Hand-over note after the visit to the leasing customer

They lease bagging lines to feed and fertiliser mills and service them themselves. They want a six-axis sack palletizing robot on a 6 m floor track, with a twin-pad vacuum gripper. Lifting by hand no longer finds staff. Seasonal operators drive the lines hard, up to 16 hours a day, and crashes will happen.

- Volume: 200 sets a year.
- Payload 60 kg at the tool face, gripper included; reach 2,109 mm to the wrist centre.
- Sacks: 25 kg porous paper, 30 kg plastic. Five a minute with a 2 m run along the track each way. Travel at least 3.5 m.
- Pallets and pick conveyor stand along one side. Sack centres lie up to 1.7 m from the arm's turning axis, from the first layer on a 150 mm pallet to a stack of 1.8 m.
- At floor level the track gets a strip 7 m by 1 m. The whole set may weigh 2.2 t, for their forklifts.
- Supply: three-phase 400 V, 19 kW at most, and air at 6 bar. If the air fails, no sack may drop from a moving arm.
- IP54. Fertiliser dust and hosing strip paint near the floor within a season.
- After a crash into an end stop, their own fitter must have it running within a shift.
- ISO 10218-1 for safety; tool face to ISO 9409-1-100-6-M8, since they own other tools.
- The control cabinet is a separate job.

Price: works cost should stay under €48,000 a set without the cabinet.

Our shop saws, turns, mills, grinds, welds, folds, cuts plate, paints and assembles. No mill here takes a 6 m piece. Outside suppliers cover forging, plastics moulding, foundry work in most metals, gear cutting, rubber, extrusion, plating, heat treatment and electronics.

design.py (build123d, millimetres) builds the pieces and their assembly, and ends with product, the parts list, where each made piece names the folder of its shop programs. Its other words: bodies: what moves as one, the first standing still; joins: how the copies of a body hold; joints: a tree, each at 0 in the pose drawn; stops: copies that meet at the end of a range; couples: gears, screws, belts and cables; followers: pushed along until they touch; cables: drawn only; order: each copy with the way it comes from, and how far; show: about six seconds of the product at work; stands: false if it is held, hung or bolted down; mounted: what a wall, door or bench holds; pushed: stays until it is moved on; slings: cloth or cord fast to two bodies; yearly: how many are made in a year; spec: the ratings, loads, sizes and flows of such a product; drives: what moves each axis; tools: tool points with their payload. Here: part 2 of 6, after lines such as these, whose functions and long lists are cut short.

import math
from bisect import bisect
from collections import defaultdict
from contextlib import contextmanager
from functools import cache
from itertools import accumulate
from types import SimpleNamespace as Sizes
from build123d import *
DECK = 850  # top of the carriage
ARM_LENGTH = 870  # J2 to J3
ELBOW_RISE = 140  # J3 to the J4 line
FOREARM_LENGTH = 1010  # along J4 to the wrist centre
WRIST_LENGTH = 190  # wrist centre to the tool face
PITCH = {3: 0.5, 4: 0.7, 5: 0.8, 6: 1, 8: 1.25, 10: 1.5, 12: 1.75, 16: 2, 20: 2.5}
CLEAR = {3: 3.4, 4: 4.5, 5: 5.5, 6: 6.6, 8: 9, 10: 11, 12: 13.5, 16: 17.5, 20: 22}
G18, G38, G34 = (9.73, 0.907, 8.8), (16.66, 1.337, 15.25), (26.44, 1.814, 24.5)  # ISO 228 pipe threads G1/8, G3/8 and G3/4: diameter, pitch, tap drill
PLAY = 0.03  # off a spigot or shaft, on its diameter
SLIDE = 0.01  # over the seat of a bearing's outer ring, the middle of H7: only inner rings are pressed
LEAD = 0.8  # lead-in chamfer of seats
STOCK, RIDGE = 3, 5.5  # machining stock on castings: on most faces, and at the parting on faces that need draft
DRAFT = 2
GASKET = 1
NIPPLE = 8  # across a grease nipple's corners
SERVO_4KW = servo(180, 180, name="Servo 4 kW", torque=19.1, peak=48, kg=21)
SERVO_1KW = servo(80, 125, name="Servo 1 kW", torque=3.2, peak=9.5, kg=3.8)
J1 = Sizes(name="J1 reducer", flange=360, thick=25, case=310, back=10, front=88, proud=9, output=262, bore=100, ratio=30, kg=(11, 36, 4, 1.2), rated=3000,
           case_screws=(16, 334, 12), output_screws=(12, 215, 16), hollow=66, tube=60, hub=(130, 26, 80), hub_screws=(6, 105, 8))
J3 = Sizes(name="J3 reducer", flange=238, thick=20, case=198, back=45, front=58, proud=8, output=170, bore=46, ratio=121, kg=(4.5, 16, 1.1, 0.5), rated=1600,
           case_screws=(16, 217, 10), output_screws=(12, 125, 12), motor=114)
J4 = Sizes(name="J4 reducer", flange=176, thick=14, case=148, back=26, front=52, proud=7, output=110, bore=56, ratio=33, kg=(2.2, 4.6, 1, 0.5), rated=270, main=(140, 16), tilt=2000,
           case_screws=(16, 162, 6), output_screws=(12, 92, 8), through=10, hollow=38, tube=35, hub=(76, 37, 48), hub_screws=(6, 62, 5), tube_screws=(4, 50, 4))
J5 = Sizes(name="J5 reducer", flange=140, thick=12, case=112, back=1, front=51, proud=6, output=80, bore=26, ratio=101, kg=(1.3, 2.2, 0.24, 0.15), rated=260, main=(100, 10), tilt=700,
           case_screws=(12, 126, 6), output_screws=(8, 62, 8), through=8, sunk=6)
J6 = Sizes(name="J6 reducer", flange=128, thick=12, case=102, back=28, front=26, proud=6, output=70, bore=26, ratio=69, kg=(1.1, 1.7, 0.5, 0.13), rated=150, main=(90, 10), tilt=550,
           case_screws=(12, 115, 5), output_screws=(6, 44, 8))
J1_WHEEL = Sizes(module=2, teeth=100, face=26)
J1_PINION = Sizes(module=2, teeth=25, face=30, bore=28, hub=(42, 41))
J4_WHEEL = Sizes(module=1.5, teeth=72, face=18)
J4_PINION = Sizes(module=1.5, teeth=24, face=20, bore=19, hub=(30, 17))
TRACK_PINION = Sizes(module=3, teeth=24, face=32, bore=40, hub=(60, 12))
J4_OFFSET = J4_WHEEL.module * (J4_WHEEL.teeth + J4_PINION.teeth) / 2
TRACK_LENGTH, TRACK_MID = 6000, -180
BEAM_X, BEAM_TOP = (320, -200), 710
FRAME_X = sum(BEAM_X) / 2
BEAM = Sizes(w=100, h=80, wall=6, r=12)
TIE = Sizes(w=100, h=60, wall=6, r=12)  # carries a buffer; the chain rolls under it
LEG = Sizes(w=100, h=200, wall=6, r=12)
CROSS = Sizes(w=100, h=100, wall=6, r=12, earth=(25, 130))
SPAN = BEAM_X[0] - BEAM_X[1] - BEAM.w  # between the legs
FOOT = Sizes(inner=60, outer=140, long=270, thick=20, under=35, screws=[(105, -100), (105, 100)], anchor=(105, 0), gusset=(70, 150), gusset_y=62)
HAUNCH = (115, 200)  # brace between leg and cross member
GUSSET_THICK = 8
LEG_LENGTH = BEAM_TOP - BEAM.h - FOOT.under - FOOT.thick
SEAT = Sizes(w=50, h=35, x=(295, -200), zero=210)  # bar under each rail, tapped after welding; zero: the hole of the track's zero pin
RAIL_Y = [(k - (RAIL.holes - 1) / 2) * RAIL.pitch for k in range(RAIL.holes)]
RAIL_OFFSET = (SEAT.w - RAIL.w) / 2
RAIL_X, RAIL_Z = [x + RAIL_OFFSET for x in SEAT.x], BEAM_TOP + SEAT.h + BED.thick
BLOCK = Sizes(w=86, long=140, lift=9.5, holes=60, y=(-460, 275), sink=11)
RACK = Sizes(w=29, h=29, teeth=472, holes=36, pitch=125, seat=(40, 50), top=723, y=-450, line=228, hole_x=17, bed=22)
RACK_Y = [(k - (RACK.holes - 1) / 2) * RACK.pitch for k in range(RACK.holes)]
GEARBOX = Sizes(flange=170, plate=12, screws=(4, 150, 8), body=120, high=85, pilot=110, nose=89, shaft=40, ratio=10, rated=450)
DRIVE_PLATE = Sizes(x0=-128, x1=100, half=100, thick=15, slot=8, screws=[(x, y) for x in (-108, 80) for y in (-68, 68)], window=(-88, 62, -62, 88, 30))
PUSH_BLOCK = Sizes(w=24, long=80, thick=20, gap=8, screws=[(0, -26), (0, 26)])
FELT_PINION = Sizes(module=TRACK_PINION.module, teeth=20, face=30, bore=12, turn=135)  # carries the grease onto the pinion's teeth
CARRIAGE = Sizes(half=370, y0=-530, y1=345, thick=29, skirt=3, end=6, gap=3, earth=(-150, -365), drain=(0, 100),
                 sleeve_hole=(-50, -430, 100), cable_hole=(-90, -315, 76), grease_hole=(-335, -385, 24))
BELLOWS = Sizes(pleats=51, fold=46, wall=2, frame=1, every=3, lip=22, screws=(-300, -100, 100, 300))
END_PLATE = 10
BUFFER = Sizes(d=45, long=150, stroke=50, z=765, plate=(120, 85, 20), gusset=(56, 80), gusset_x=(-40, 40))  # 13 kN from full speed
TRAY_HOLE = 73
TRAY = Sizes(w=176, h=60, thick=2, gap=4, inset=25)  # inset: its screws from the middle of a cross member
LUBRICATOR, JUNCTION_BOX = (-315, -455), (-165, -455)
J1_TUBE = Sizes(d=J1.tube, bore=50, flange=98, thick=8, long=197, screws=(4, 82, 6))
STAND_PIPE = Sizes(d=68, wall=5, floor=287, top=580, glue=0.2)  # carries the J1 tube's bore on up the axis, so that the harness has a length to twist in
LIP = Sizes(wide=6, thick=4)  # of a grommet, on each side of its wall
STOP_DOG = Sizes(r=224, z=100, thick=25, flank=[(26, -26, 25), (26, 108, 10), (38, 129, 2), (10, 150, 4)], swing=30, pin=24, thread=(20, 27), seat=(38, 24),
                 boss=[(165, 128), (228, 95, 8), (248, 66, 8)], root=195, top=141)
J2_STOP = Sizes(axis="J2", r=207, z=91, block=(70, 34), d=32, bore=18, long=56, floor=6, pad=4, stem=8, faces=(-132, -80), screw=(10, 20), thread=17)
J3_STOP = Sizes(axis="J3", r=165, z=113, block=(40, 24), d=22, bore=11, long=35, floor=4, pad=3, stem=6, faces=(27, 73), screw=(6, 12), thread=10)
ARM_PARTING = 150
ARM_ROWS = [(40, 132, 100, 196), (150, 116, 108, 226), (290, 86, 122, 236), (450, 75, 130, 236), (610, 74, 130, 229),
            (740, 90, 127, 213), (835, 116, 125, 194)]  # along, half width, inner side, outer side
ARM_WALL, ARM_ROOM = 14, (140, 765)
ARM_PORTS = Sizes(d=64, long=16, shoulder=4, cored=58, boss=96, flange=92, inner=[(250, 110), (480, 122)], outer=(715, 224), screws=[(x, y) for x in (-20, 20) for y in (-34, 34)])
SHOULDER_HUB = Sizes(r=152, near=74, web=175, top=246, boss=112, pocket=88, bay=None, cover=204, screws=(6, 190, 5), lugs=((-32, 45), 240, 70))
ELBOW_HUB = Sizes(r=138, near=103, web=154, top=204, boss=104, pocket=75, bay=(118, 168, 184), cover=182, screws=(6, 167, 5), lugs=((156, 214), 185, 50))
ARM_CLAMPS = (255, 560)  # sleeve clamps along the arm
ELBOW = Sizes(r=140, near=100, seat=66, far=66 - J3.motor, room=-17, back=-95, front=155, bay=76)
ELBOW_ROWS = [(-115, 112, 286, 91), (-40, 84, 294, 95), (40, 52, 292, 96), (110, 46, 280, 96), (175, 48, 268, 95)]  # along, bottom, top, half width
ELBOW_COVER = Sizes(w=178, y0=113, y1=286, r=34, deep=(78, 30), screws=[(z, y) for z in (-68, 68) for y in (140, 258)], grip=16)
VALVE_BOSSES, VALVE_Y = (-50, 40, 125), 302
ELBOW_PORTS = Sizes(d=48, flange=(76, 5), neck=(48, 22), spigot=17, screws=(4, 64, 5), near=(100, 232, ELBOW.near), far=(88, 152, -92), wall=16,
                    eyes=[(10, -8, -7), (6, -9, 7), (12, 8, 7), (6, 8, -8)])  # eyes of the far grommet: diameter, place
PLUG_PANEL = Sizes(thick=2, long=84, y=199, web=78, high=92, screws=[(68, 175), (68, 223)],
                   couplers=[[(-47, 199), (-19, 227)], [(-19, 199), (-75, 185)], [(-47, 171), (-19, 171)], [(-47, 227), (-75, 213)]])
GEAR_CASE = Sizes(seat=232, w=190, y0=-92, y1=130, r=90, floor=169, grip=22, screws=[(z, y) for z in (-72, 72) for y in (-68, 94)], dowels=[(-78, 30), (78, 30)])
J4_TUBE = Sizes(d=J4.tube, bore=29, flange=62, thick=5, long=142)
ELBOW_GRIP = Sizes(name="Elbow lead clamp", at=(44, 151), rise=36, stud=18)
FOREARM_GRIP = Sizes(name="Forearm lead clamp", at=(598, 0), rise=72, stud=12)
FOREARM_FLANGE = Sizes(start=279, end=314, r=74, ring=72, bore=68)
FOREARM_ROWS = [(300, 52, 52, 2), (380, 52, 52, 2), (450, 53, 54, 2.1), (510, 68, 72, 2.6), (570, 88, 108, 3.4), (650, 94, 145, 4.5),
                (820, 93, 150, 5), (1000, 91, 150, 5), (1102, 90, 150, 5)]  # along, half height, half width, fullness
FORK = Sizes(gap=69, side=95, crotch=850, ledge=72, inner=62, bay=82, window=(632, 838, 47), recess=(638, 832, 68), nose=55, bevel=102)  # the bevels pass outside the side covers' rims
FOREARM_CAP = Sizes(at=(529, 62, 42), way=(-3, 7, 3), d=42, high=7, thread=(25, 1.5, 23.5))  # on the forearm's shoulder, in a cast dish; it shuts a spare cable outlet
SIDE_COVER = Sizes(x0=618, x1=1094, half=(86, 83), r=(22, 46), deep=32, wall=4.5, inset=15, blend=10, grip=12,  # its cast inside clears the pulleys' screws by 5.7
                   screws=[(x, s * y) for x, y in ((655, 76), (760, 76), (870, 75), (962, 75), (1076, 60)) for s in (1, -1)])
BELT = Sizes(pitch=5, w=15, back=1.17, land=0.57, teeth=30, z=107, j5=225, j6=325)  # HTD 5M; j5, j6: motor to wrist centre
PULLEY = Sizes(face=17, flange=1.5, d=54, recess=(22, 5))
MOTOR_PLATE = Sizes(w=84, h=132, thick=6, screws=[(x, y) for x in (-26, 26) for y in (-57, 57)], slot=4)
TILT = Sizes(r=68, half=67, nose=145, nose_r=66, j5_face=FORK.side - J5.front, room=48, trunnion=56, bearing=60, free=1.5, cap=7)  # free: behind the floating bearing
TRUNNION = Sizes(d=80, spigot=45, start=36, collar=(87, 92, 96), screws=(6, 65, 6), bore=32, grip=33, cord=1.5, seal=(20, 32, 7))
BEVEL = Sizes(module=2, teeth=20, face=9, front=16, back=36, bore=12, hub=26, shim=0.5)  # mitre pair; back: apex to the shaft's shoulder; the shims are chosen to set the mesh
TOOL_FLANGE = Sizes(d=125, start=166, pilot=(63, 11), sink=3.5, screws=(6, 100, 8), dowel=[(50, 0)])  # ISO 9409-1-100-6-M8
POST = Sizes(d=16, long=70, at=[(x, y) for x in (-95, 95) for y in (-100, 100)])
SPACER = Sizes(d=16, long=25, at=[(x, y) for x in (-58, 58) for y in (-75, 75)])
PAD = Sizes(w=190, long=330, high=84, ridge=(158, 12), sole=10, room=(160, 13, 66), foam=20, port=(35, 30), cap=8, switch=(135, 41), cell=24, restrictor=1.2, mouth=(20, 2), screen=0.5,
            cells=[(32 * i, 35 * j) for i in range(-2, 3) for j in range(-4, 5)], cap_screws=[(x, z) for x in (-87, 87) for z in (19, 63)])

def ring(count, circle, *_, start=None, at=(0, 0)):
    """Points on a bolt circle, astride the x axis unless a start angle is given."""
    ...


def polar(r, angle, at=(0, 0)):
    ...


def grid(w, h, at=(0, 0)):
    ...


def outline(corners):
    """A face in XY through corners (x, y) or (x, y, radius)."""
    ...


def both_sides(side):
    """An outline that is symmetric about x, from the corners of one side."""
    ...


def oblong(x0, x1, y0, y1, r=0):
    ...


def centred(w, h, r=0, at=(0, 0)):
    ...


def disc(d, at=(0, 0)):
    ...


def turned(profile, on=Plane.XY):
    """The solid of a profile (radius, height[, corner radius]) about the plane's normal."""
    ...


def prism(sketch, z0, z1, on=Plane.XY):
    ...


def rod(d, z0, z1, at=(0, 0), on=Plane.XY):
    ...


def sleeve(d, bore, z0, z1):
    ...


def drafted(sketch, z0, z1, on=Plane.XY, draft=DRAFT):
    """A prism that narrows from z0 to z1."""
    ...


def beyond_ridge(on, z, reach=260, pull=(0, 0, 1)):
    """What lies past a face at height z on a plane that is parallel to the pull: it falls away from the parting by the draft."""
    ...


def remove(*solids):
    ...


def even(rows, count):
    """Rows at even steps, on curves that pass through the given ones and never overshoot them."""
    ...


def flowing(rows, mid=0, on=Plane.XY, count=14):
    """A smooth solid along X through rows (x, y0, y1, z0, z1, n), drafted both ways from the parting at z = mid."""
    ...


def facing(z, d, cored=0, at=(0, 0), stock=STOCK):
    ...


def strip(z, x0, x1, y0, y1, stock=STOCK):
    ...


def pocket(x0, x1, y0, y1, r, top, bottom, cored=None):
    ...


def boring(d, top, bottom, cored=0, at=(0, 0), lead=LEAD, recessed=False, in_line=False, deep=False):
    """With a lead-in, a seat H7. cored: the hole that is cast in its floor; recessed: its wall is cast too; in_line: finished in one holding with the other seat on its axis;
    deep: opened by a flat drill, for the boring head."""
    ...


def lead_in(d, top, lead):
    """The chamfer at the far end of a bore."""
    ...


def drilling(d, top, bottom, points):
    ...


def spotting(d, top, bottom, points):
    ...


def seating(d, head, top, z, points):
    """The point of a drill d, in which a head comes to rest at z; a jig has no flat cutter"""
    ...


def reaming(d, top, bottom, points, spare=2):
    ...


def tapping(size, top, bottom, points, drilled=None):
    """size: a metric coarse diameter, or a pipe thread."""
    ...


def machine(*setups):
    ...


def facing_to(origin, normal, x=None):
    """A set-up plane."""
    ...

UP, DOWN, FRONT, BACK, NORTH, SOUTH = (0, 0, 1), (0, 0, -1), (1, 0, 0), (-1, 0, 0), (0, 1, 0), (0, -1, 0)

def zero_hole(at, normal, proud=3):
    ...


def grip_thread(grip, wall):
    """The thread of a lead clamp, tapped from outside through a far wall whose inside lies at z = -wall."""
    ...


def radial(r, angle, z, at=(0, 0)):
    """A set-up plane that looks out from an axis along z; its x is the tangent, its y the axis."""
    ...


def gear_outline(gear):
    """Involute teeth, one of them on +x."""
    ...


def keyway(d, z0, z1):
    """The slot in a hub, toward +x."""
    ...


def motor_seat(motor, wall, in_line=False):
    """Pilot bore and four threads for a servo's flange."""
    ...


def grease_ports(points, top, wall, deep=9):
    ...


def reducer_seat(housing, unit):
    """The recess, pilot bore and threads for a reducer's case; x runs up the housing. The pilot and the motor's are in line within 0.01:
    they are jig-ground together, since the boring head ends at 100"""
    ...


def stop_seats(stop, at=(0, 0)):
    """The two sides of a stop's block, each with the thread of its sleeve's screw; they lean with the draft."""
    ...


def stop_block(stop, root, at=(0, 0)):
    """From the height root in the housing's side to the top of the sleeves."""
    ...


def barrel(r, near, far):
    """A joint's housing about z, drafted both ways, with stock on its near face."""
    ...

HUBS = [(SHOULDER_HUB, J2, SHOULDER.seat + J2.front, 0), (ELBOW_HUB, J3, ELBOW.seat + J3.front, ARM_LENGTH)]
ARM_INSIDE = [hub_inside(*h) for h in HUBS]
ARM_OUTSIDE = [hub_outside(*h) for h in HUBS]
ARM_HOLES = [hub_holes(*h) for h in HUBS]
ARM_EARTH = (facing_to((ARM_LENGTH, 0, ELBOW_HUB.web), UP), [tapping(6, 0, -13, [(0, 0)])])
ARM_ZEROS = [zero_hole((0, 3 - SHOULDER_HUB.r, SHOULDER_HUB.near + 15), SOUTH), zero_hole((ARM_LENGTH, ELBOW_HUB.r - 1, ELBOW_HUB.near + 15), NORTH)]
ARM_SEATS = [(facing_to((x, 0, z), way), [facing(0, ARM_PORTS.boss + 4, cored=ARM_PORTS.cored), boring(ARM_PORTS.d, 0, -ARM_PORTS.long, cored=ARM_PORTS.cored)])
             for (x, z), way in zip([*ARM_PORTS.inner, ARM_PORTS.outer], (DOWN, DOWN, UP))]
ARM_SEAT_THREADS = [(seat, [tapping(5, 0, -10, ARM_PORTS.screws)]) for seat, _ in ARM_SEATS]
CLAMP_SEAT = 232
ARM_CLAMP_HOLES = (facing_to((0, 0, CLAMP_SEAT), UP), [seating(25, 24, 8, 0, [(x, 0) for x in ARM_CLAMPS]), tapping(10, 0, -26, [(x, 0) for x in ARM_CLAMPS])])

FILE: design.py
@cache
def arm_outside():
    s, e = SHOULDER_HUB, ELBOW_HUB
    with BuildPart() as p:
        add(flowing([(x, -half, half, z0, z1, 4) for x, half, z0, z1 in ARM_ROWS], ARM_PARTING))
        add(turned([(0, s.near - STOCK), (s.r - 4, s.near - STOCK), (s.r, ARM_PARTING), (s.r - 2, 180, 22), (s.boss + 4, 186, 8), (s.boss - 4, s.top - 2), (s.cover / 2 + 2, s.top + STOCK), (0, s.top + STOCK)]))
        add(turned([(0, e.near - STOCK), (e.r - 2, e.near - STOCK), (e.r, ARM_PARTING), (e.r - 3, 176, 24), (e.boss, e.top - 2), (e.cover / 2 + 3, e.top - 1), (e.cover / 2 + 2, e.top + STOCK),
                    (0, e.top + STOCK)], Plane((ARM_LENGTH, 0, 0))))
        add([turned([(0, 215), (22, 215), (15, CLAMP_SEAT + 7), (0, CLAMP_SEAT + 7)], Plane((x, 0, 0))) for x in ARM_CLAMPS])
        add([turned([(0, -25), (ARM_PORTS.boss / 2 + 1.5, -25), (ARM_PORTS.boss / 2, STOCK), (0, STOCK)], seat) for seat, _ in ARM_SEATS])
        for hub, _, _, x in HUBS:  # stop lugs
            angles, reach, wide = hub.lugs
            lugs = [Rot(0, 0, a) * oblong(hub.r - 22, reach + 2, *sorted((-2 * way, wide * way)), 8) for a, way in zip(angles, (1, -1))]
            add([Pos(x, 0) * drafted(lug, ARM_PARTING, z) for lug in lugs for z in (hub.near + 2, ARM_PARTING + 6)])
    return p.part


@cache
def arm_rooms():
    """The beam's hollow with its three ports, and each hub's two pockets."""
    rows = [r for r in even(ARM_ROWS, 33) if ARM_ROOM[0] <= r[0] <= ARM_ROOM[1]]
    with BuildPart() as beam:
        add(flowing([(x, ARM_WALL - half, half - ARM_WALL, z0 + ARM_WALL, z1 - ARM_WALL, 4) for x, half, z0, z1 in rows], ARM_PARTING + 12, count=10))
        add([rod(ARM_PORTS.cored, 100, ARM_PARTING + 20, (x, 0)) for x, _ in ARM_PORTS.inner])
        add([prism(oblong(88, 170, -82, 82, 14).cut(disc(2 * SHOULDER_HUB.pocket + 44)).face(), ARM_PARTING, 190),  # cores out the root
             prism(oblong(750, 790, -68, 68), ELBOW_HUB.web + STOCK, ELBOW_HUB.bay[1] + 2)])  # opens into the elbow hub
        remove(rod(ARM_PORTS.d + 16, -ARM_PORTS.long - ARM_PORTS.shoulder, 0, on=ARM_SEATS[2][0]))  # a boss under the outer port's shoulder
        add(rod(ARM_PORTS.cored, ARM_PARTING + 20, 240, (ARM_PORTS.outer[0], 0)))
    pockets = []
    for hub, unit, face, x in HUBS:
        r, on = unit.case / 2 + 5, Plane((x, 0, 0))
        floor = [(hub.bay[0], hub.web + STOCK, 5), (*hub.bay[:2], 5), (hub.pocket, hub.bay[2], 5)] if hub.bay else [(hub.pocket, hub.web + STOCK, 2)]
        pockets += [turned([(0, hub.near - STOCK), (r, hub.near - STOCK), (r, face - 6 - STOCK), (unit.output / 2 - STOCK, face - 6 - STOCK), (unit.output / 2 - STOCK, face - STOCK), (0, face - STOCK)], on),
                    turned([(0, hub.web + STOCK), *floor, (hub.pocket, hub.top + STOCK), (0, hub.top + STOCK)], on)]
    return beam.part, *pockets


def make_lower_arm():
    with BuildPart() as p:
        add(arm_outside())
        remove(*arm_rooms())
        machine(*ARM_INSIDE, *ARM_OUTSIDE, *ARM_SEATS, *ARM_HOLES, *ARM_SEAT_THREADS, ARM_EARTH, ARM_CLAMP_HOLES, *ARM_ZEROS)
    return p.part


# ================================================================ elbow housing: origin on J3, x along the forearm
ELBOW_NEAR = (facing_to((0, 0, ELBOW.seat), UP, NORTH), reducer_seat(ELBOW, J3))
ELBOW_STOPS = stop_seats(J3_STOP)
ELBOW_GRIP_THREAD = grip_thread(ELBOW_GRIP, ELBOW.bay)
ELBOW_ZERO = zero_hole((3 - ELBOW.r, 0, ELBOW.near - 15), BACK)
J3_PORTS, J3_DRAIN, J3_PAD = [(-102, 0), (0, 96)], (0, -96), SERVO_4KW.frame / 2 + 0.5  # at the nipple, a grease gun's coupler of 15 passes the motor's flange
ELBOW_FAR = (facing_to((0, 0, ELBOW.far), DOWN, NORTH), [pocket(-J3_PAD, J3_PAD, -J3_PAD, J3_PAD, 10, STOCK, 0, cored=36), *motor_seat(SERVO_4KW, ELBOW.room - ELBOW.far, in_line=True)])
ELBOW_GREASE = (ELBOW_FAR[0].offset(STOCK), [grease_ports([*J3_PORTS, J3_DRAIN], 0, ELBOW.room - ELBOW.far + STOCK, deep=11)])
ELBOW_FRONT = (facing_to((ELBOW.front, ELBOW_RISE, 0), FRONT, DOWN), [
    strip(0, -104, 104, -100, 140, stock=RIDGE), tapping(12, 0, -24, GEAR_CASE.screws), reaming(8, 0, -11, GEAR_CASE.dowels)])
ELBOW_BACK = (facing_to((ELBOW.back, 0, 0), BACK, UP), [strip(0, -100, 100, ELBOW_COVER.y0 - 12, 296, stock=RIDGE), tapping(6, 0, -12, ELBOW_COVER.screws + PLUG_PANEL.screws)])
ELBOW_TOP = (facing_to((0, VALVE_Y, 0), NORTH), [spotting(36, 6, 0, [(x, 0) for x in VALVE_BOSSES]), tapping(8, 0, -14, [(x, 0) for x in VALVE_BOSSES])])
ELBOW_BUSHES = [(facing_to(ELBOW_PORTS.near, UP), [facing(0, ELBOW_PORTS.flange[0] + 6), spotting(ELBOW_PORTS.d, 0, -24, [(0, 0)]), tapping(5, 0, -9, ring(*ELBOW_PORTS.screws))]),
                (facing_to(ELBOW_PORTS.far, DOWN), [boring(ELBOW_PORTS.d + 2 * LIP.wide + 2, 6, 0, lead=0), spotting(ELBOW_PORTS.d, 0, -24, [(0, 0)])])]


@cache
def elbow_outside():
    with BuildPart() as p:
        add(flowing([(x, y0, y1, -half, half, 6) for x, y0, y1, half in ELBOW_ROWS], count=8))
        remove(beyond_ridge(ELBOW_FRONT[0], RIDGE), beyond_ridge(facing_to((ELBOW.back, 200, 0), BACK), RIDGE))
        add(turned(barrel(ELBOW.r, ELBOW.near, ELBOW.far + 3)))
        add(turned([(0, 0), (122, ELBOW.far + 4), (120, ELBOW.far - STOCK), (0, ELBOW.far - STOCK)]))  # J3 motor's pad
        remove(drafted(centred(2 * J3_PAD + 22, 2 * J3_PAD + 18, 22), -130, ELBOW.far - STOCK))
        add(turned([(0, -50), (ELBOW_PORTS.flange[0] / 2 + 3, -50), (ELBOW_PORTS.flange[0] / 2 + 1, STOCK), (0, STOCK)], ELBOW_BUSHES[0][0]))
        add(stop_block(J3_STOP, 70))
        add([turned([(0, -32), (16, -32), (16, 1), (0, 5)], facing_to((x, VALVE_Y, 0), NORTH)) for x in VALVE_BOSSES])
    return p.part


@cache
def elbow_rooms():
    """The J4 motor's room, open at both ends, and the J3 reducer's room."""
    r, pilot = J3.case / 2 - STOCK, SERVO_4KW.pilot / 2 - STOCK
    with BuildPart() as box:
        add(prism(oblong(-56, 56, 134, 268, 20), -20, 40, facing_to((ELBOW.back, 0, 0), FRONT, DOWN)))
        add(prism(oblong(-56, 56, 112, 258, 14), -45, 20, facing_to((ELBOW.front, 0, 0), FRONT, DOWN)))
        add(prism(outline([(-68, 118, 10), (-68, 270, 16), (40, 274, 40), (120, 260, 14), (120, 108, 10), (80, 108), (45, 136, 40), (-45, 136, 30)]), -ELBOW.bay, ELBOW.bay))
        add(rod(ELBOW_PORTS.d + 6, -50, -17, on=ELBOW_BUSHES[0][0]))
    reducer = turned([(0, ELBOW.near + STOCK), (J3.flange / 2 - 1.5, ELBOW.near + STOCK), (J3.flange / 2 - 1.5, ELBOW.seat + STOCK), (r, ELBOW.seat + STOCK), (r, ELBOW.seat - J3.back - 2),
                      (r + 10, ELBOW.seat - J3.back - 2), (r + 10, ELBOW.room, 3), (pilot, ELBOW.room), (pilot, ELBOW.far - STOCK), (0, ELBOW.far - STOCK)])
    return box.part, reducer


def make_elbow_housing():
    with BuildPart() as p:
        add(elbow_outside())
        remove(*elbow_rooms())
        machine(ELBOW_NEAR, ELBOW_FAR, ELBOW_GREASE, ELBOW_FRONT, ELBOW_BACK, ELBOW_TOP, *ELBOW_BUSHES, *ELBOW_STOPS, ELBOW_ZERO, ELBOW_GRIP_THREAD)
    return p.part


# J4 gear case: z along J4 from the elbow housing's front, y up
def corner_seat(x, y):
    """Room for a screw's head, open to the outside."""
    return pocket(*(edge for v in (x, y) for edge in sorted((v - math.copysign(11, v), v + math.copysign(42, v)))), 10, 0, GEAR_CASE.grip - CASE_LENGTH)


CASE_LENGTH = GEAR_CASE.seat - ELBOW.front
CASE_FLOOR = GEAR_CASE.floor - ELBOW.front
CASE_REAR = (facing_to((0, 0, 0), DOWN, BACK), [
    strip(0, -102, 102, GEAR_CASE.y0 - 6, GEAR_CASE.y1 + 6),
    boring(SERVO_1KW.pilot, 0, -5, at=(0, J4_OFFSET)), boring(46, -5, -54, at=(0, J4_OFFSET), lead=0),
    boring(47, 0, -8, cored=30), boring(40, -8, -CASE_FLOOR - 1, cored=30, lead=0),
    tapping(5, 0, -10, ring(4, SERVO_1KW.circle, at=(0, J4_OFFSET)), drilled=-11.5), reaming(8, 0, -11, GEAR_CASE.dowels),
    drilling(CLEAR[12], 0, -GEAR_CASE.grip - 2, GEAR_CASE.screws)])
CASE_FRONT = (facing_to((0, 0, CASE_LENGTH), UP), [
    facing(0, 2 * GEAR_CASE.r + 20, cored=J4.case - 2 * STOCK), boring(J4.case, 0, -J4.back - 1, cored=118),
    *(corner_seat(x, y) for x, y in GEAR_CASE.screws), tapping(6, 0, -14, ring(*J4.case_screws))])
CASE_PORTS = [(facing_to((90 * s, 0, 34), (s, 0, 0)), [seating(14, NIPPLE, 6, 0, [(0, 0)]), grease_ports([(0, 0)], 0, 32)]) for s in (1, -1)]  # inlet and outlet
CASE_ZERO = zero_hole((0, -GEAR_CASE.r, CASE_LENGTH - 12), SOUTH)


@cache
def gear_case_outside():
    c = GEAR_CASE
    shapes = [(-STOCK, c.w / 2, c.y0, c.y1, 34), (22, c.w / 2 - 1, c.y0 + 1, c.y1 - 2, 34), (58, c.r + 2, -c.r, c.r + 18, 76), (CASE_LENGTH + STOCK, c.r, 1 - c.r, c.r, 86)]
    with BuildPart() as p:
        loft([Pos(0, 0, z) * oblong(-half, half, y0, y1, r) for z, half, y0, y1, r in shapes], ruled=True)
    return p.part


def gear_case_room():
    r, seat = J4.case / 2 - STOCK, CASE_LENGTH - J4.back + 2
    return turned([(0, CASE_LENGTH + STOCK), (r, CASE_LENGTH + STOCK), (r, seat), (60, seat), (60, CASE_FLOOR, 3), (15, CASE_FLOOR), (15, -STOCK), (0, -STOCK)])


def make_gear_case():
    with BuildPart() as p:
        add(gear_case_outside())
        remove(gear_case_room())
        machine(CASE_REAR, CASE_FRONT, *CASE_PORTS, CASE_ZERO)
    return p.part


# Elbow cover: z out from its rim, y up from J3
def elbow_cover_shape(wall):
    c = ELBOW_COVER
    with BuildPart() as p:
        add(drafted(oblong(wall - c.w / 2, c.w / 2 - wall, c.y0 + wall, c.y1 - wall, c.r - wall), -STOCK, c.deep[0] + 10, draft=5))
        slope = Plane((0, c.y0, c.deep[0] - wall), FRONT, (0, c.deep[0] - c.deep[1], c.y1 - c.y0))
        split(bisect_by=slope, keep=Keep.BOTTOM)
        fillet(p.faces().sort_by(Axis(slope.origin, slope.z_dir))[-1].edges(), 14 - wall)
    return p.part


def cover_room(shape, screws, wide):
    """A cover's inside, less the lugs of its screws, which run out into the wall."""
    rim = shape.faces().sort_by(Axis.Z)[0].outer_wire()
    with BuildPart() as p:
        add(shape)
        for x, y in screws:
            out = rim.closest_points(Vertex(x, y, -STOCK))[0] - Vector(x, y, -STOCK)
            turn = math.degrees(math.atan2(out.Y, out.X)) + (0 if Face(rim).is_inside((x, y, -STOCK)) else 180)
            remove(Pos(x, y) * Rot(0, 0, turn) * drafted(oblong(-wide / 2, 60, -wide / 2, wide / 2, wide / 2 - 1), -STOCK - 1, 90, draft=-DRAFT))
    return max(p.solids(), key=lambda s: s.volume)


ELBOW_COVER_RIM = (facing_to((0, 0, 0), DOWN, BACK), [strip(0, -96, 96, ELBOW_COVER.y0 - 6, ELBOW_COVER.y1 + 6), drilling(CLEAR[6], 0, -ELBOW_COVER.grip - 2, ELBOW_COVER.screws)])
ELBOW_COVER_TOP = (Plane.XY, [spotting(12, ELBOW_COVER.deep[0], ELBOW_COVER.grip, ELBOW_COVER.screws)])


def elbow_cover_room():
    return cover_room(elbow_cover_shape(5), ELBOW_COVER.screws, 20)


def make_elbow_cover():
    with BuildPart() as p:
        add(elbow_cover_shape(0))
        remove(elbow_cover_room())
        machine(ELBOW_COVER_RIM, ELBOW_COVER_TOP)
    return p.part


# ================================================================ forearm: x along J4 from the foot of J3
J4_FACE = GEAR_CASE.seat + J4.front
J4_AXIS = facing_to((0, 0, 0), FRONT, DOWN)
WRIST_AT = (FOREARM_LENGTH, 0)


def fork_side(way, motor, seats):
    """One cheek: the cover's face, the ledge of a motor plate, and the seats on J5."""
    x0, x1, half = FORK.recess
    return (facing_to((0, 0, way * FORK.side), (0, 0, way)), [
        strip(0, 520, FOREARM_ROWS[-1][0] + 6, -100, 100),
        pocket(x0, x1, -half, half, 10, 0, FORK.ledge - FORK.side, cored=FORK.window[2]), *seats,
        tapping(5, 0, -11, SIDE_COVER.screws),
        tapping(6, FORK.ledge - FORK.side, FORK.ledge - FORK.side - 12, [(FOREARM_LENGTH - motor + x, y) for x, y in MOTOR_PLATE.screws])])


CHEEK = FORK.side - FORK.gap
FOREARM_NEAR = fork_side(1, BELT.j5, [
    boring(J5.flange + 2, 0, -J5.thick, cored=J5.case - 2 * STOCK, at=WRIST_AT, lead=0), boring(J5.case, -J5.thick, -CHEEK - 1, cored=J5.case - 2 * STOCK, at=WRIST_AT, in_line=True),
    tapping(6, -J5.thick, -CHEEK - 2, ring(*J5.case_screws, at=WRIST_AT))])
FOREARM_FAR = fork_side(-1, BELT.j6, [boring(100, 0, -CHEEK - 1, cored=88, at=WRIST_AT, in_line=True)])  # the bearing's outer ring floats in it
FOREARM_END = (facing_to((J4_FACE, 0, 0), BACK, UP), [
    facing(J4_FACE - FOREARM_FLANGE.start, 2 * FOREARM_FLANGE.r + 4, cored=FOREARM_FLANGE.bore, stock=RIDGE), boring(J4.output, J4_FACE - FOREARM_FLANGE.start, 0, cored=FOREARM_FLANGE.bore)])
FOREARM_THREADS = (FOREARM_END[0], [tapping(8, 0, -20, ring(*J4.output_screws), drilled=-23)])
FOREARM_ZEROS = [zero_hole((FOREARM_FLANGE.end - 16, -FOREARM_FLANGE.ring, 0), SOUTH), zero_hole((FOREARM_LENGTH, FOREARM_ROWS[-1][1] - 3, CHEEK / 2 - FORK.side), NORTH)]
FOREARM_OUTLET = (facing_to(FOREARM_CAP.at, FOREARM_CAP.way, (1, 0, 1)), [tapping(FOREARM_CAP.thread, 1, -16, [(0, 0)])])
FOREARM_GRIP_THREAD = grip_thread(FOREARM_GRIP, FORK.bay)
FOREARM_CLAMP = 600
FOREARM_TOP = (facing_to((FOREARM_CLAMP, 88, 0), NORTH), [seating(25, 24, 8, 0, [(0, 0)]), tapping(10, 0, -18, [(0, 0)])])


@cache
def forearm_outside():
    f, tip = FOREARM_FLANGE, FOREARM_ROWS[-1][0]
    with BuildPart() as p:
        add(flowing([(x, -h, h, -w, w, n) for x, h, w, n in FOREARM_ROWS], count=22))
        heel = tip - 2 - FORK.bevel
        side = both_sides([(tip - 2, FORK.nose, 50), (heel, FORK.nose + FORK.bevel), (heel, 400), (200, 400)])
        add(drafted(side, 0, FORK.side + STOCK, draft=1.2).fuse(drafted(side, 0, -FORK.side - STOCK, draft=1.2)), mode=Mode.INTERSECT)
        add(turned([(0, f.start - 8), (f.r, f.start - 8), (f.r, f.start + 8, 4), (f.ring, f.start + 12, 4), (f.ring - 1, f.end - 5, 3), (48, f.end + 6), (0, f.end + 6)], J4_AXIS))
        remove(beyond_ridge(facing_to((f.start, 0, 0), BACK), RIDGE))
        remove(turned([(0, 0), (FOREARM_CAP.d / 2 + 2, 0), (FOREARM_CAP.d / 2 + 72, 24), (0, 24)], FOREARM_OUTLET[0]))
    return p.part


def fork_gap():
    side = oblong(FORK.crotch, FOREARM_ROWS[-1][0] + 40, -130, 130, 8)
    return drafted(side, 0, FORK.gap).fuse(drafted(side, 0, -FORK.gap))


@cache
def forearm_room():
    x0, x1, half = FORK.window
    rows = [(330, 42, 42, 2), (450, 43, 44, 2.1), (510, 56, 54, 2.6), (570, 70, FORK.inner - 4, 3.4), (650, 76, FORK.inner - 4, 4.5), (FORK.crotch - 10, 76, FORK.inner - 4, 4.5)]
    with BuildPart() as p:
        add(flowing([(x, -h, h, -w, w, n) for x, h, w, n in rows], count=12))
        add(turned([(0, FOREARM_FLANGE.start - 8), (FOREARM_FLANGE.bore / 2, FOREARM_FLANGE.start - 8), (FOREARM_FLANGE.bore / 2, 310), (38, 340), (0, 340)], J4_AXIS))
        add(prism(oblong(x0, x1, -half, half, 6), -FORK.side - STOCK, FORK.side + STOCK))
        add([prism(oblong(x0 + 9, x1 - 9, STOCK - FORK.recess[2], FORK.recess[2] - STOCK, 8), way * (FORK.ledge + STOCK), way * (FORK.side + STOCK)) for way in (1, -1)])
        add(prism(oblong(578, x0 - 12, -48, 48, 16), -FORK.bay, FORK.bay))
    return p.part


def cheek_holes():
    return [rod(J5.case - 2 * STOCK, FORK.gap - 2, FORK.side + STOCK, WRIST_AT), rod(88, -FORK.side - STOCK, 2 - FORK.gap, WRIST_AT)]


def make_forearm():
    with BuildPart() as p:
        add(forearm_outside())
        remove(fork_gap(), forearm_room(), *cheek_holes())
        machine(FOREARM_NEAR, FOREARM_FAR, FOREARM_END, FOREARM_THREADS, FOREARM_TOP, FOREARM_OUTLET, *FOREARM_ZEROS, FOREARM_GRIP_THREAD)
    return p.part


# Side cover: z out from its rim, x as the forearm's
def side_cover_outline(inset):
    c = SIDE_COVER
    back, front = max(c.r[0] - inset, 6), c.r[1] - inset
    return outline([(c.x0 + inset, inset - c.half[0], back), (c.x1 - inset, inset - c.half[1], front), (c.x1 - inset, c.half[1] - inset, front), (c.x0 + inset, c.half[0] - inset, back)])


def side_cover_shape(wall):
    c = SIDE_COVER
    with BuildPart() as p:
        loft([Pos(0, 0, z) * side_cover_outline(inset + wall) for z, inset in ((-STOCK, 0), (11 - wall / 3, 0.6), (c.deep - wall, c.inset - wall / 2))], ruled=True)
        fillet(p.faces().sort_by(Axis.Z)[-1].edges(), c.blend - wall)
    return p.part


def side_cover_room():
    return cover_room(side_cover_shape(SIDE_COVER.wall), SIDE_COVER.screws, 17)


SIDE_COVER_RIM = (facing_to((0, 0, 0), DOWN), [strip(0, SIDE_COVER.x0 - 6, SIDE_COVER.x1 + 6, -92, 92), drilling(CLEAR[5], 0, -SIDE_COVER.grip - 2, SIDE_COVER.screws)])
SIDE_COVER_TOP = (Plane.XY, [spotting(10, SIDE_COVER.deep, SIDE_COVER.grip, SIDE_COVER.screws)])


def make_side_cover():
    with BuildPart() as p:
        add(side_cover_shape(0))
        remove(side_cover_room())
        machine(SIDE_COVER_RIM, SIDE_COVER_TOP)
    return p.part

# ================================================================ tilt housing: origin at the wrist centre, x along J6, z along J5
# The reducer's pilot and the trunnion's seat are bored in one holding, right through the housing; a cap shuts the bore under the reducer
TILT_NEAR = (facing_to((0, 0, TILT.j5_face), UP), [
    facing(TILT.half - TILT.j5_face, 2 * TILT.r + 2),
    boring(J5.case + 3, TILT.half - TILT.j5_face, 4, lead=0), boring(J5.output, 4, 0), boring(TRUNNION.spigot, 0, -TILT.j5_face - TILT.trunnion - 1, lead=0.5, deep=True),
    tapping(8, 0, -15, ring(*J5.output_screws), drilled=-18)])
TILT_FAR = (facing_to((0, 0, -TILT.trunnion), DOWN), [
    facing(TILT.half - TILT.trunnion, 2 * TILT.r + 2),
    boring(TRUNNION.d + 2, TILT.half - TILT.trunnion, 0, lead=0), boring(TRUNNION.spigot + 4, 0, -0.8 * TRUNNION.cord, lead=0),  # the O-ring's recess
    lead_in(TRUNNION.spigot, -0.8 * TRUNNION.cord, 0.3), tapping(6, 0, -14, ring(*TRUNNION.screws))])
TILT_NOSE = (facing_to((TILT.nose, 0, 0), FRONT, DOWN), [
    facing(0, 2 * TILT.nose_r + 4, cored=J6.case - 2 * STOCK, stock=RIDGE), boring(J6.case, 0, -J6.back - 3, cored=J6.case - 2 * STOCK),
    boring(47 + SLIDE, TILT.bearing + 16 - TILT.nose, TILT.bearing - TILT.free - TILT.nose, cored=TILT.room - 8),
    boring(TILT.room - 4, TILT.bearing - TILT.free - TILT.nose, TILT.bearing - 14 - TILT.nose, cored=TILT.room - 8, lead=0),
    tapping(5, 0, -12, ring(*J6.case_screws))])
TILT_PORTS = [(facing_to((95, s * (TILT.nose_r - 2), 0), (0, s, 0)), [seating(14, NIPPLE, 4, 0, [(0, 0)]), grease_ports([(0, 0)], 2, 24)]) for s in (1, -1)]
MITRE_PORTS = [(radial(TILT.r - 3, angle, -8), [seating(14, NIPPLE, 5, 0, [(0, 0)]), grease_ports([(0, 0)], 3, 22)]) for angle in (135, 225)]
TILT_ZEROS = [zero_hole((0, TILT.r - 1, 15 - TILT.half), NORTH), zero_hole((TILT.nose - 12, -TILT.nose_r, 0), SOUTH)]


@cache
def tilt_outside():
    with BuildPart() as p:
        top = TILT.half + STOCK
        add(turned([(0, -top), (TILT.r - 2, -top), (TILT.r, 0), (TILT.r - 2, top), (0, top)]))
        add(turned([(0, 0), (TILT.nose_r - 6, 0), (TILT.nose_r, 80, 60), (TILT.nose_r, TILT.nose + 8), (0, TILT.nose + 8)], J4_AXIS))
        remove(beyond_ridge(TILT_NOSE[0], RIDGE))
    return p.part


def tilt_room():
    r, step = J6.case / 2 - STOCK, TILT.bearing + 16
    with BuildPart() as p:
        add(turned([(0, -24), (TILT.room / 2, -24, 8), (TILT.room / 2, TILT.bearing - 13), (TILT.room / 2 - 4, TILT.bearing - 13), (TILT.room / 2 - 4, step), (r - 6, step, 6),
                    (r - 6, TILT.nose - J6.back - 3), (r, TILT.nose - J6.back - 3), (r, TILT.nose + 8), (0, TILT.nose + 8)], J4_AXIS))
        add(turned([(0, -35), (TILT.bearing - 15, -35, 8), (TILT.bearing - 15, 20, 8), (0, 20)]))  # the mitre gears' grease room
    return p.part


def make_tilt_housing():
    with BuildPart() as p:
        add(tilt_outside())
        remove(tilt_room())
        machine(TILT_NEAR, TILT_FAR, TILT_NOSE, *TILT_PORTS, *MITRE_PORTS, *TILT_ZEROS)
    return p.part


# ================================================================ turned pieces
def stepped(start, *steps, edge=0.5, inside=False):
    """A turned contour from steps (diameter, end), with every edge that stands out chamfered."""
    sign, points = -1 if inside else 1, []
    for k, (d, end) in enumerate(steps):
        before, after = (k == 0 or sign * (d - steps[k - 1][0]) > 0), (k == len(steps) - 1 or sign * (d - steps[k + 1][0]) > 0)
        points += [(d / 2 - sign * edge, start), (d / 2, start + edge)] if before else [(d / 2, start)]
        points += [(d / 2, end - edge), (d / 2 - sign * edge, end)] if after else [(d / 2, end)]
        start = end
    return points


def contour(outer, inner=None):
    return Sizes(outer=outer, inner=inner or [])


def lathe_section(c):
    return Plane.XZ * outline(c.outer + (c.inner[::-1] or [(0, c.outer[-1][1]), (0, c.outer[0][1])]))


def tip_d(gear):
    return gear.module * (gear.teeth + 2)


def pinion_contour(gear):
    end = gear.hub[1] + gear.face
    return contour(stepped(0, gear.hub, (tip_d(gear), end)), stepped(0, (gear.bore, end), inside=True))


def wheel_contour(gear, unit):
    return contour(stepped(0, (tip_d(gear), gear.face)), stepped(0, (unit.hub[2], gear.face), inside=True))


def wheel_holes(gear, unit):
    return Plane.XY.offset(gear.face), [drilling(CLEAR[unit.hub_screws[2]], 0, -gear.face - 1, ring(*unit.hub_screws))]


def tooth_gaps(gear, z0):
    return prism(disc(tip_d(gear) + 4), z0, z0 + gear.face).cut(prism(gear_outline(gear), z0 - 1, z0 + gear.face + 1))


def pinion(gear):
    with BuildPart() as p:
        revolve(lathe_section(pinion_contour(gear)), Axis.Z)
        remove(keyway(gear.bore, -1, gear.hub[1] + gear.face + 1), tooth_gaps(gear, gear.hub[1]))
    return p.part


def wheel(gear, unit):
    with BuildPart() as p:
        revolve(lathe_section(wheel_contour(gear, unit)), Axis.Z)
        remove(tooth_gaps(gear, 0))
        machine(wheel_holes(gear, unit))
    return p.part


def make_j1_pinion():
    return pinion(J1_PINION)


def make_j4_pinion():
    return pinion(J4_PINION)


def make_track_pinion():
    return pinion(TRACK_PINION)


def make_j1_wheel():
    return wheel(J1_WHEEL, J1)


def make_j4_wheel():
    return wheel(J4_WHEEL, J4)


def tube_contour(t):
    return contour(stepped(-t.thick, (t.flange, 0), (t.d - 2 * PLAY, t.long), edge=1), stepped(-t.thick, (t.bore, t.long), edge=1, inside=True))


def tube_holes(t, screws):
    return facing_to((0, 0, -t.thick), DOWN), [drilling(CLEAR[screws[2]], 0, -t.thick - 1, ring(*screws))]


def cable_tube(t, screws):
    with BuildPart() as p:
        revolve(lathe_section(tube_contour(t)), Axis.Z)
        machine(tube_holes(t, screws))
    return p.part


def make_j1_cable_tube():
    return cable_tube(J1_TUBE, J1_TUBE.screws)


def make_j4_cable_tube():
    return cable_tube(J4_TUBE, J4.tube_screws)


def crush_contour(stop):
    hole = CLEAR[stop.screw[0]] / 2
    return contour(stepped(0, (stop.d, stop.long)), [(hole, 0), (hole, stop.long)])


def crush_bore(stop):
    return Plane.XY.offset(stop.long), [spotting(stop.bore, 0, stop.floor - stop.long, [(0, 0)])]


def crush_sleeve(stop):
    with BuildPart() as p:
        revolve(lathe_section(crush_contour(stop)), Axis.Z)
        machine(crush_bore(stop))
    return p.part


def make_j2_crush_sleeve():
    return crush_sleeve(J2_STOP)


def make_j3_crush_sleeve():
    return crush_sleeve(J3_STOP)


# Trunnion and J6 shaft: z out from the wrist centre
# The gear clamps both inner rings and their spacer against the shaft's shoulder; the outer rings slide, with 0.1 of end play on the trunnion's rib
SHAFT_BEARINGS = (TRUNNION.start, 76)
JOURNAL = Sizes(d=15.01, start=BEVEL.back + 0.3, end=SHAFT_BEARINGS[1] + 9, relief=(14.8, SHAFT_BEARINGS[0] + 12, SHAFT_BEARINGS[1] - 3), stock=0.3)
BEARING_SPACER = Sizes(d=19, bore=15.25, long=SHAFT_BEARINGS[1] - SHAFT_BEARINGS[0] - 9)
PULLEY_IN = BELT.z - PULLEY.face / 2 - PULLEY.flange
SHAFT_END = PULLEY_IN + 15
SEAL_TRACK = (JOURNAL.end, PULLEY_IN - 3)  # induction-hardened to 52 HRC and plunge-ground, free of lead
TRUNNION_CONTOUR = contour(
    stepped(TRUNNION.start, (TRUNNION.spigot - PLAY, TILT.trunnion), (TRUNNION.d + 0.012, TRUNNION.collar[1]), (TRUNNION.collar[0], TRUNNION.collar[2])),
    stepped(TRUNNION.start, (TRUNNION.bore + SLIDE, SHAFT_BEARINGS[0] + 9.1), (28, SHAFT_BEARINGS[1]), (TRUNNION.bore + SLIDE, TRUNNION.collar[2]), inside=True))
TRUNNION_HOLES = (Plane.XY.offset(TILT.trunnion), [spotting(11, 40, TRUNNION.grip, ring(*TRUNNION.screws)), drilling(CLEAR[6], TRUNNION.grip, -1, ring(*TRUNNION.screws))])


def make_trunnion():
    with BuildPart() as p:
        revolve(lathe_section(TRUNNION_CONTOUR), Axis.Z)
        machine(TRUNNION_HOLES)
    return p.part


J6_SHAFT_CONTOUR = contour(stepped(BEVEL.front + 0.5, (BEVEL.bore - 0.02, JOURNAL.start), (JOURNAL.d + JOURNAL.stock, JOURNAL.end), (TRUNNION.seal[0] + JOURNAL.stock, SEAL_TRACK[1]),
                                   (24, PULLEY_IN), (19 - 0.02, SHAFT_END)))
J6_SHAFT_GROUND = [(JOURNAL.d, JOURNAL.start, JOURNAL.relief[1]), JOURNAL.relief, (JOURNAL.d, JOURNAL.relief[2], JOURNAL.end), (TRUNNION.seal[0], *SEAL_TRACK)]
BEARING_SPACER_CONTOUR = contour(stepped(0, (BEARING_SPACER.d, BEARING_SPACER.long), edge=0.3), [(BEARING_SPACER.bore / 2, z) for z in (0, BEARING_SPACER.long)])
J6_SHAFT_ENDS = [(facing_to((0, 0, BEVEL.front + 0.5), DOWN), [tapping(4, 0, -11, [(0, 0)])]), (Plane.XY.offset(SHAFT_END), [tapping(6, 0, -13, [(0, 0)])])]
SHAFT_KEYS = [Sizes(w=4, long=14, z=26, floor=3.5, r=6), Sizes(w=6, long=12, z=PULLEY_IN + 7.5, floor=6, r=9.5)]
J6_SHAFT_KEYWAYS = (facing_to((0, 0, 0), FRONT, UP), [pocket(k.z - k.long / 2, k.z + k.long / 2, -k.w / 2, k.w / 2, k.w / 2, k.r, k.floor) for k in SHAFT_KEYS])


def make_j6_shaft():
    with BuildPart() as p:
        revolve(lathe_section(J6_SHAFT_CONTOUR), Axis.Z)
        remove(*(sleeve(d + 1, d, start, end) for d, start, end in J6_SHAFT_GROUND))
        machine(*J6_SHAFT_ENDS, J6_SHAFT_KEYWAYS)
    return p.part


def make_bearing_spacer():
    with BuildPart() as p:
        revolve(lathe_section(BEARING_SPACER_CONTOUR), Axis.Z)
    return p.part


J6_FACE = TILT.nose + J6.front
FLANGE_FLOOR = WRIST_LENGTH - TOOL_FLANGE.pilot[1]
TOOL_FLANGE_CONTOUR = contour(stepped(TOOL_FLANGE.start, (TOOL_FLANGE.d - PLAY, WRIST_LENGTH), edge=LEAD),
                              stepped(TOOL_FLANGE.start, (J6.output, J6_FACE), (24, FLANGE_FLOOR), (TOOL_FLANGE.pilot[0], WRIST_LENGTH), inside=True))
TOOL_FLANGE_HOLES = (Plane.XY.offset(WRIST_LENGTH), [
    spotting(14, -TOOL_FLANGE.pilot[1], -TOOL_FLANGE.pilot[1] - TOOL_FLANGE.sink, ring(*J6.output_screws)),  # the heads leave 6.5 of the pilot free
    drilling(CLEAR[8], -TOOL_FLANGE.pilot[1], J6_FACE - WRIST_LENGTH - 1, ring(*J6.output_screws)),
    tapping(8, 0, -16, ring(*TOOL_FLANGE.screws), drilled=-19), reaming(8, 0, -11, TOOL_FLANGE.dowel)])
TOOL_FLANGE_ZERO = zero_hole((-TOOL_FLANGE.d / 2, 0, TOOL_FLANGE.start + 10), BACK, proud=0)


def make_tool_flange():
    with BuildPart() as p:
        revolve(lathe_section(TOOL_FLANGE_CONTOUR), Axis.Z)
        machine(TOOL_FLANGE_HOLES, TOOL_FLANGE_ZERO)
    return p.part


POST_CONTOUR = contour(stepped(0, (POST.d, POST.long)))
POST_ENDS = [(plane, [tapping(8, 0, -18, [(0, 0)])]) for plane in (facing_to((0, 0, 0), DOWN), Plane.XY.offset(POST.long))]
SPACER_CONTOUR = contour(stepped(0, (SPACER.d, SPACER.long)), [(CLEAR[6] / 2, 0), (CLEAR[6] / 2, SPACER.long)])


def make_post():
    with BuildPart() as p:
        revolve(lathe_section(POST_CONTOUR), Axis.Z)
        machine(*POST_ENDS)
    return p.part


def make_spacer():
    with BuildPart() as p:
        revolve(lathe_section(SPACER_CONTOUR), Axis.Z)
    return p.part


# ================================================================ sawn pieces: along z
def box_section(s):
    return Face(centred(s.w, s.h, s.r).outer_wire(), [centred(s.w - 2 * s.wall, s.h - 2 * s.wall, s.r - s.wall).outer_wire()])


def sawn(sketch, z0, z1, *setups):
    with BuildPart() as p:
        extrude(Pos(0, 0, z0) * sketch, z1 - z0, dir=UP)
        machine(*setups)
    return p.part


def top_of(h):
    """The upper face of a bar that lies along z; its y runs along the bar."""
    return Plane((0, h / 2, 0), BACK, NORTH)


def vent(s, z):
    return facing_to((0, -s.h / 2, z), SOUTH), [drilling(6, 0, -s.wall - 1, [(0, 0)])]


LEG_VENT, CROSS_VENT, TIE_VENT = vent(LEG, 30), vent(CROSS, 0), vent(TIE, 0)
CROSS_HOLES = (top_of(CROSS.h), [tapping(6, 0, -CROSS.wall - 2, grid(2 * TRAY.inset, 2 * TRAY_HOLE) + [CROSS.earth])])
SEAT_HOLES = (top_of(SEAT.h), [tapping(12, 0, -22, [(RAIL_OFFSET, y) for y in RAIL_Y])])
SEAT_ZERO = zero_hole((-SEAT.w / 2, 0, SEAT.zero), BACK, proud=0)
SEAT_END_SCREWS = [(-13, 0), (13, 0)]
SEAT_ENDS = [(facing_to((0, 0, s * TRACK_LENGTH / 2), (0, 0, s)), [tapping(8, 0, -18, SEAT_END_SCREWS)]) for s in (-1, 1)]
RACK_SEAT_X = BEAM_X[0] - BEAM.w / 2 - RACK.seat[0] / 2
RACK_HOLE_X = RACK.line - TRACK_PINION.module + RACK.hole_x
RACK_SEAT_HOLES = (top_of(RACK.seat[1]), [tapping(8, 0, -18, [(RACK_HOLE_X - RACK_SEAT_X, y) for y in RACK_Y])])
RACK_SEAT_LENGTH = 4500


def make_beam():
    return sawn(box_section(BEAM), -TRACK_LENGTH / 2, TRACK_LENGTH / 2)


def make_leg():
    return sawn(box_section(LEG), 0, LEG_LENGTH, LEG_VENT)


def make_cross_member():
    return sawn(box_section(CROSS), -SPAN / 2, SPAN / 2, CROSS_HOLES, CROSS_VENT)


def make_buffer_tie():
    return sawn(box_section(TIE), -SPAN / 2, SPAN / 2, TIE_VENT)


def make_rail_seat():
    return sawn(centred(SEAT.w, SEAT.h), -TRACK_LENGTH / 2, TRACK_LENGTH / 2, SEAT_HOLES, SEAT_ZERO, *SEAT_ENDS)


def make_rack_seat():
    return sawn(centred(*RACK.seat), -RACK_SEAT_LENGTH / 2, RACK_SEAT_LENGTH / 2, RACK_SEAT_HOLES)


def make_stand_pipe():
    s = STAND_PIPE
    return sawn(Face(disc(s.d).outer_wire(), [disc(s.d - 2 * s.wall).outer_wire()]), s.floor, s.top)


# Vacuum pad: an extruded chamber, its sole at y = 0
PAD_SHOULDER = PAD.high - PAD.ridge[1]
PAD_SIDE = [(PAD.w / 2, 0), *[(PAD.w / 2 - deep, y) for groove in (9, 27, 53) for deep, y in ((0, groove), (2, groove), (2, groove + 3), (0, groove + 3))],
            (PAD.w / 2, PAD_SHOULDER), (PAD.ridge[0] / 2, PAD_SHOULDER), (PAD.ridge[0] / 2, PAD.high)]
PAD_OUTLINE = PAD_SIDE + [(-x, y) for x, y in PAD_SIDE[::-1]]
PAD_ROOM = [(s * PAD.room[0] / 2, y) for s, y in ((1, PAD.room[1]), (1, PAD.room[2]), (-1, PAD.room[2]), (-1, PAD.room[1]))]
PAD_TOP = (top_of(2 * PAD.high), [tapping(6, 0, -12, SPACER.at, drilled=-14), tapping(G34, 0, -22, [PAD.port])])
# Restrictors: an open cell leaks 11 l/min. With a third of the cells open the pads stand at 35 kPa and hold 950 N together, 2.5 times the heaviest
# sack (38 kg, the payload less the gripper); on porous paper they hold 690 N, for a sack of 25 kg. With a sack on, the controller keeps to 4 m/s2 and 2 m/s
PAD_SOLE = (facing_to((0, 0, 0), SOUTH), [drilling(PAD.mouth[0], 0, -PAD.mouth[1], PAD.cells)])
PAD_RESTRICTORS = (PAD_SOLE[0], [drilling(PAD.restrictor, -PAD.mouth[1] - 5, -PAD.room[1] - 0.5, PAD.cells)])
PAD_ENDS = [(facing_to((0, 0, s * PAD.long / 2), (0, 0, s), (s, 0, 0)), [tapping(5, 0, -13, PAD.cap_screws)]) for s in (-1, 1)]
PAD_SWITCH = (facing_to((-PAD.w / 2, PAD.switch[1], PAD.switch[0]), BACK), [tapping(G18, 0, -19, [(0, 0)])])


def make_pad_body():
    return sawn(Face(outline(PAD_OUTLINE).outer_wire(), [outline(PAD_ROOM).outer_wire()]), -PAD.long / 2, PAD.long / 2, PAD_TOP, PAD_SOLE, PAD_RESTRICTORS, *PAD_ENDS, PAD_SWITCH)


# ================================================================ flat pieces: cut in XY, then drilled from the top
def flat(rim, thick, windows=(), holes=(), edges=()):
    """holes: features from the upper face; edges: further set-ups."""
    return Sizes(blank=Face(rim.outer_wire(), [w.outer_wire() for w in windows]), thick=thick, setups=([(Plane.XY.offset(thick), list(holes))] if holes else []) + list(edges))


def plate(sheet, *milled):
    with BuildPart() as p:
        extrude(sheet.blank, sheet.thick, dir=UP)
        machine(*sheet.setups, *milled)
    return p.part


def discs(d, points):
    return [disc(d, at) for at in points]


def through(d, thick, points):
    return tapping(d, 0, -thick - 2 * PITCH[d], points)


def gasket(rim, opening, screws, d, ear):
    """Cut a fifth thicker than its gap."""
    opening = max(opening.cut(*discs(ear, screws)).faces(), key=lambda f: f.area)
    return flat(rim, 1.2 * GASKET, [Face(opening.outer_wire().offset_2d(-2).offset_2d(2)), *discs(CLEAR[d], screws)])


def foot_plate():
    return flat(oblong(-FOOT.inner, FOOT.outer, -FOOT.long / 2, FOOT.long / 2, 12), FOOT.thick, [disc(20, FOOT.anchor)], [through(20, FOOT.thick, FOOT.screws)])


def brace(w, h):
    return flat(outline([(0, 0), (w, 0), (w, 30, 4), (18, h, 4), (0, h)]), GUSSET_THICK)


DOG_SEAT = (Plane.XY, [boring(STOP_DOG.seat[0], STOP_DOG.thick, STOP_DOG.seat[1], cored=STOP_DOG.pin, lead=0)])


def stop_dog():
    rim = outline(STOP_DOG.flank + [(-x, y, r) for x, y, r in STOP_DOG.flank[::-1]])
    return flat(rim, STOP_DOG.thick, holes=[drilling(STOP_DOG.pin + 0.25, 0, -STOP_DOG.thick - 1, [(0, 0)])])


def foot_gusset():
    return brace(*FOOT.gusset)


def haunch():
    return brace(*HAUNCH)


def stop_gusset():
    return brace(*BUFFER.gusset)


def buffer_plate():
    w, h, thick = BUFFER.plate
    return flat(outline([(-w / 2, 0), (w / 2, 0), (w / 2, h, 20), (-w / 2, h, 20)]), thick, holes=[through(20, thick, [(0, BUFFER.z - BEAM_TOP)])])


SEAT_Z = BEAM_TOP + SEAT.h / 2
END_SCREWS = [(x + dx, SEAT_Z) for x in SEAT.x for dx, _ in SEAT_END_SCREWS]


def track_end():
    c, low = CARRIAGE.half, BEAM_TOP - BEAM.h
    notch = [(FRAME_X + side * SPAN / 2, z, 5) for side, z in ((-1, low), (-1, BEAM_TOP - TIE.h), (1, BEAM_TOP - TIE.h), (1, low))]  # clear of the chain
    rim = outline([(BEAM_X[1] - BEAM.w / 2, low, 5), *notch, (c, low, 5), (c, DECK), (-c, DECK), (-c, BEAM_TOP, 5), (BEAM_X[1] - BEAM.w / 2, BEAM_TOP, 5)])
    return flat(rim, END_PLATE, discs(CLEAR[8], END_SCREWS), edges=[(facing_to((0, DECK, END_PLATE / 2), NORTH), [tapping(5, 0, -11, [(x, 0) for x in BELLOWS.screws])])])


BLOCKS = [(x, y) for x in RAIL_X for y in BLOCK.y]
BLOCK_SCREWS = [at for block in BLOCKS for at in grid(BLOCK.holes, BLOCK.holes, block)]
GEARBOX_SCREWS = ring(*GEARBOX.screws, start=0)
FELT_XY = polar(TRACK_PINION.module * (TRACK_PINION.teeth + FELT_PINION.teeth) / 2, FELT_PINION.turn)
PUSH_X = DRIVE_PLATE.x0 - PUSH_BLOCK.gap - PUSH_BLOCK.w / 2
LIP_Y = (CARRIAGE.y0 + 15, CARRIAGE.y1 - 15)
LUBE_FOOT = [(-35, -35), (-35, 35)]
LUBE_WEB = LUBRICATOR[0] + 55
BOX_SCREWS = [(0, -40), (0, 40)]
DECK_HALF = CARRIAGE.half - CARRIAGE.skirt
DECK_HOLES = {"Sleeve bush": CARRIAGE.sleeve_hole, "Cable bush": CARRIAGE.cable_hole, "Tube bush": CARRIAGE.grease_hole}
DECK_SINKS = (Plane.XY.offset(CARRIAGE.thick), [spotting(18, 0, -BLOCK.sink, BLOCK_SCREWS)])
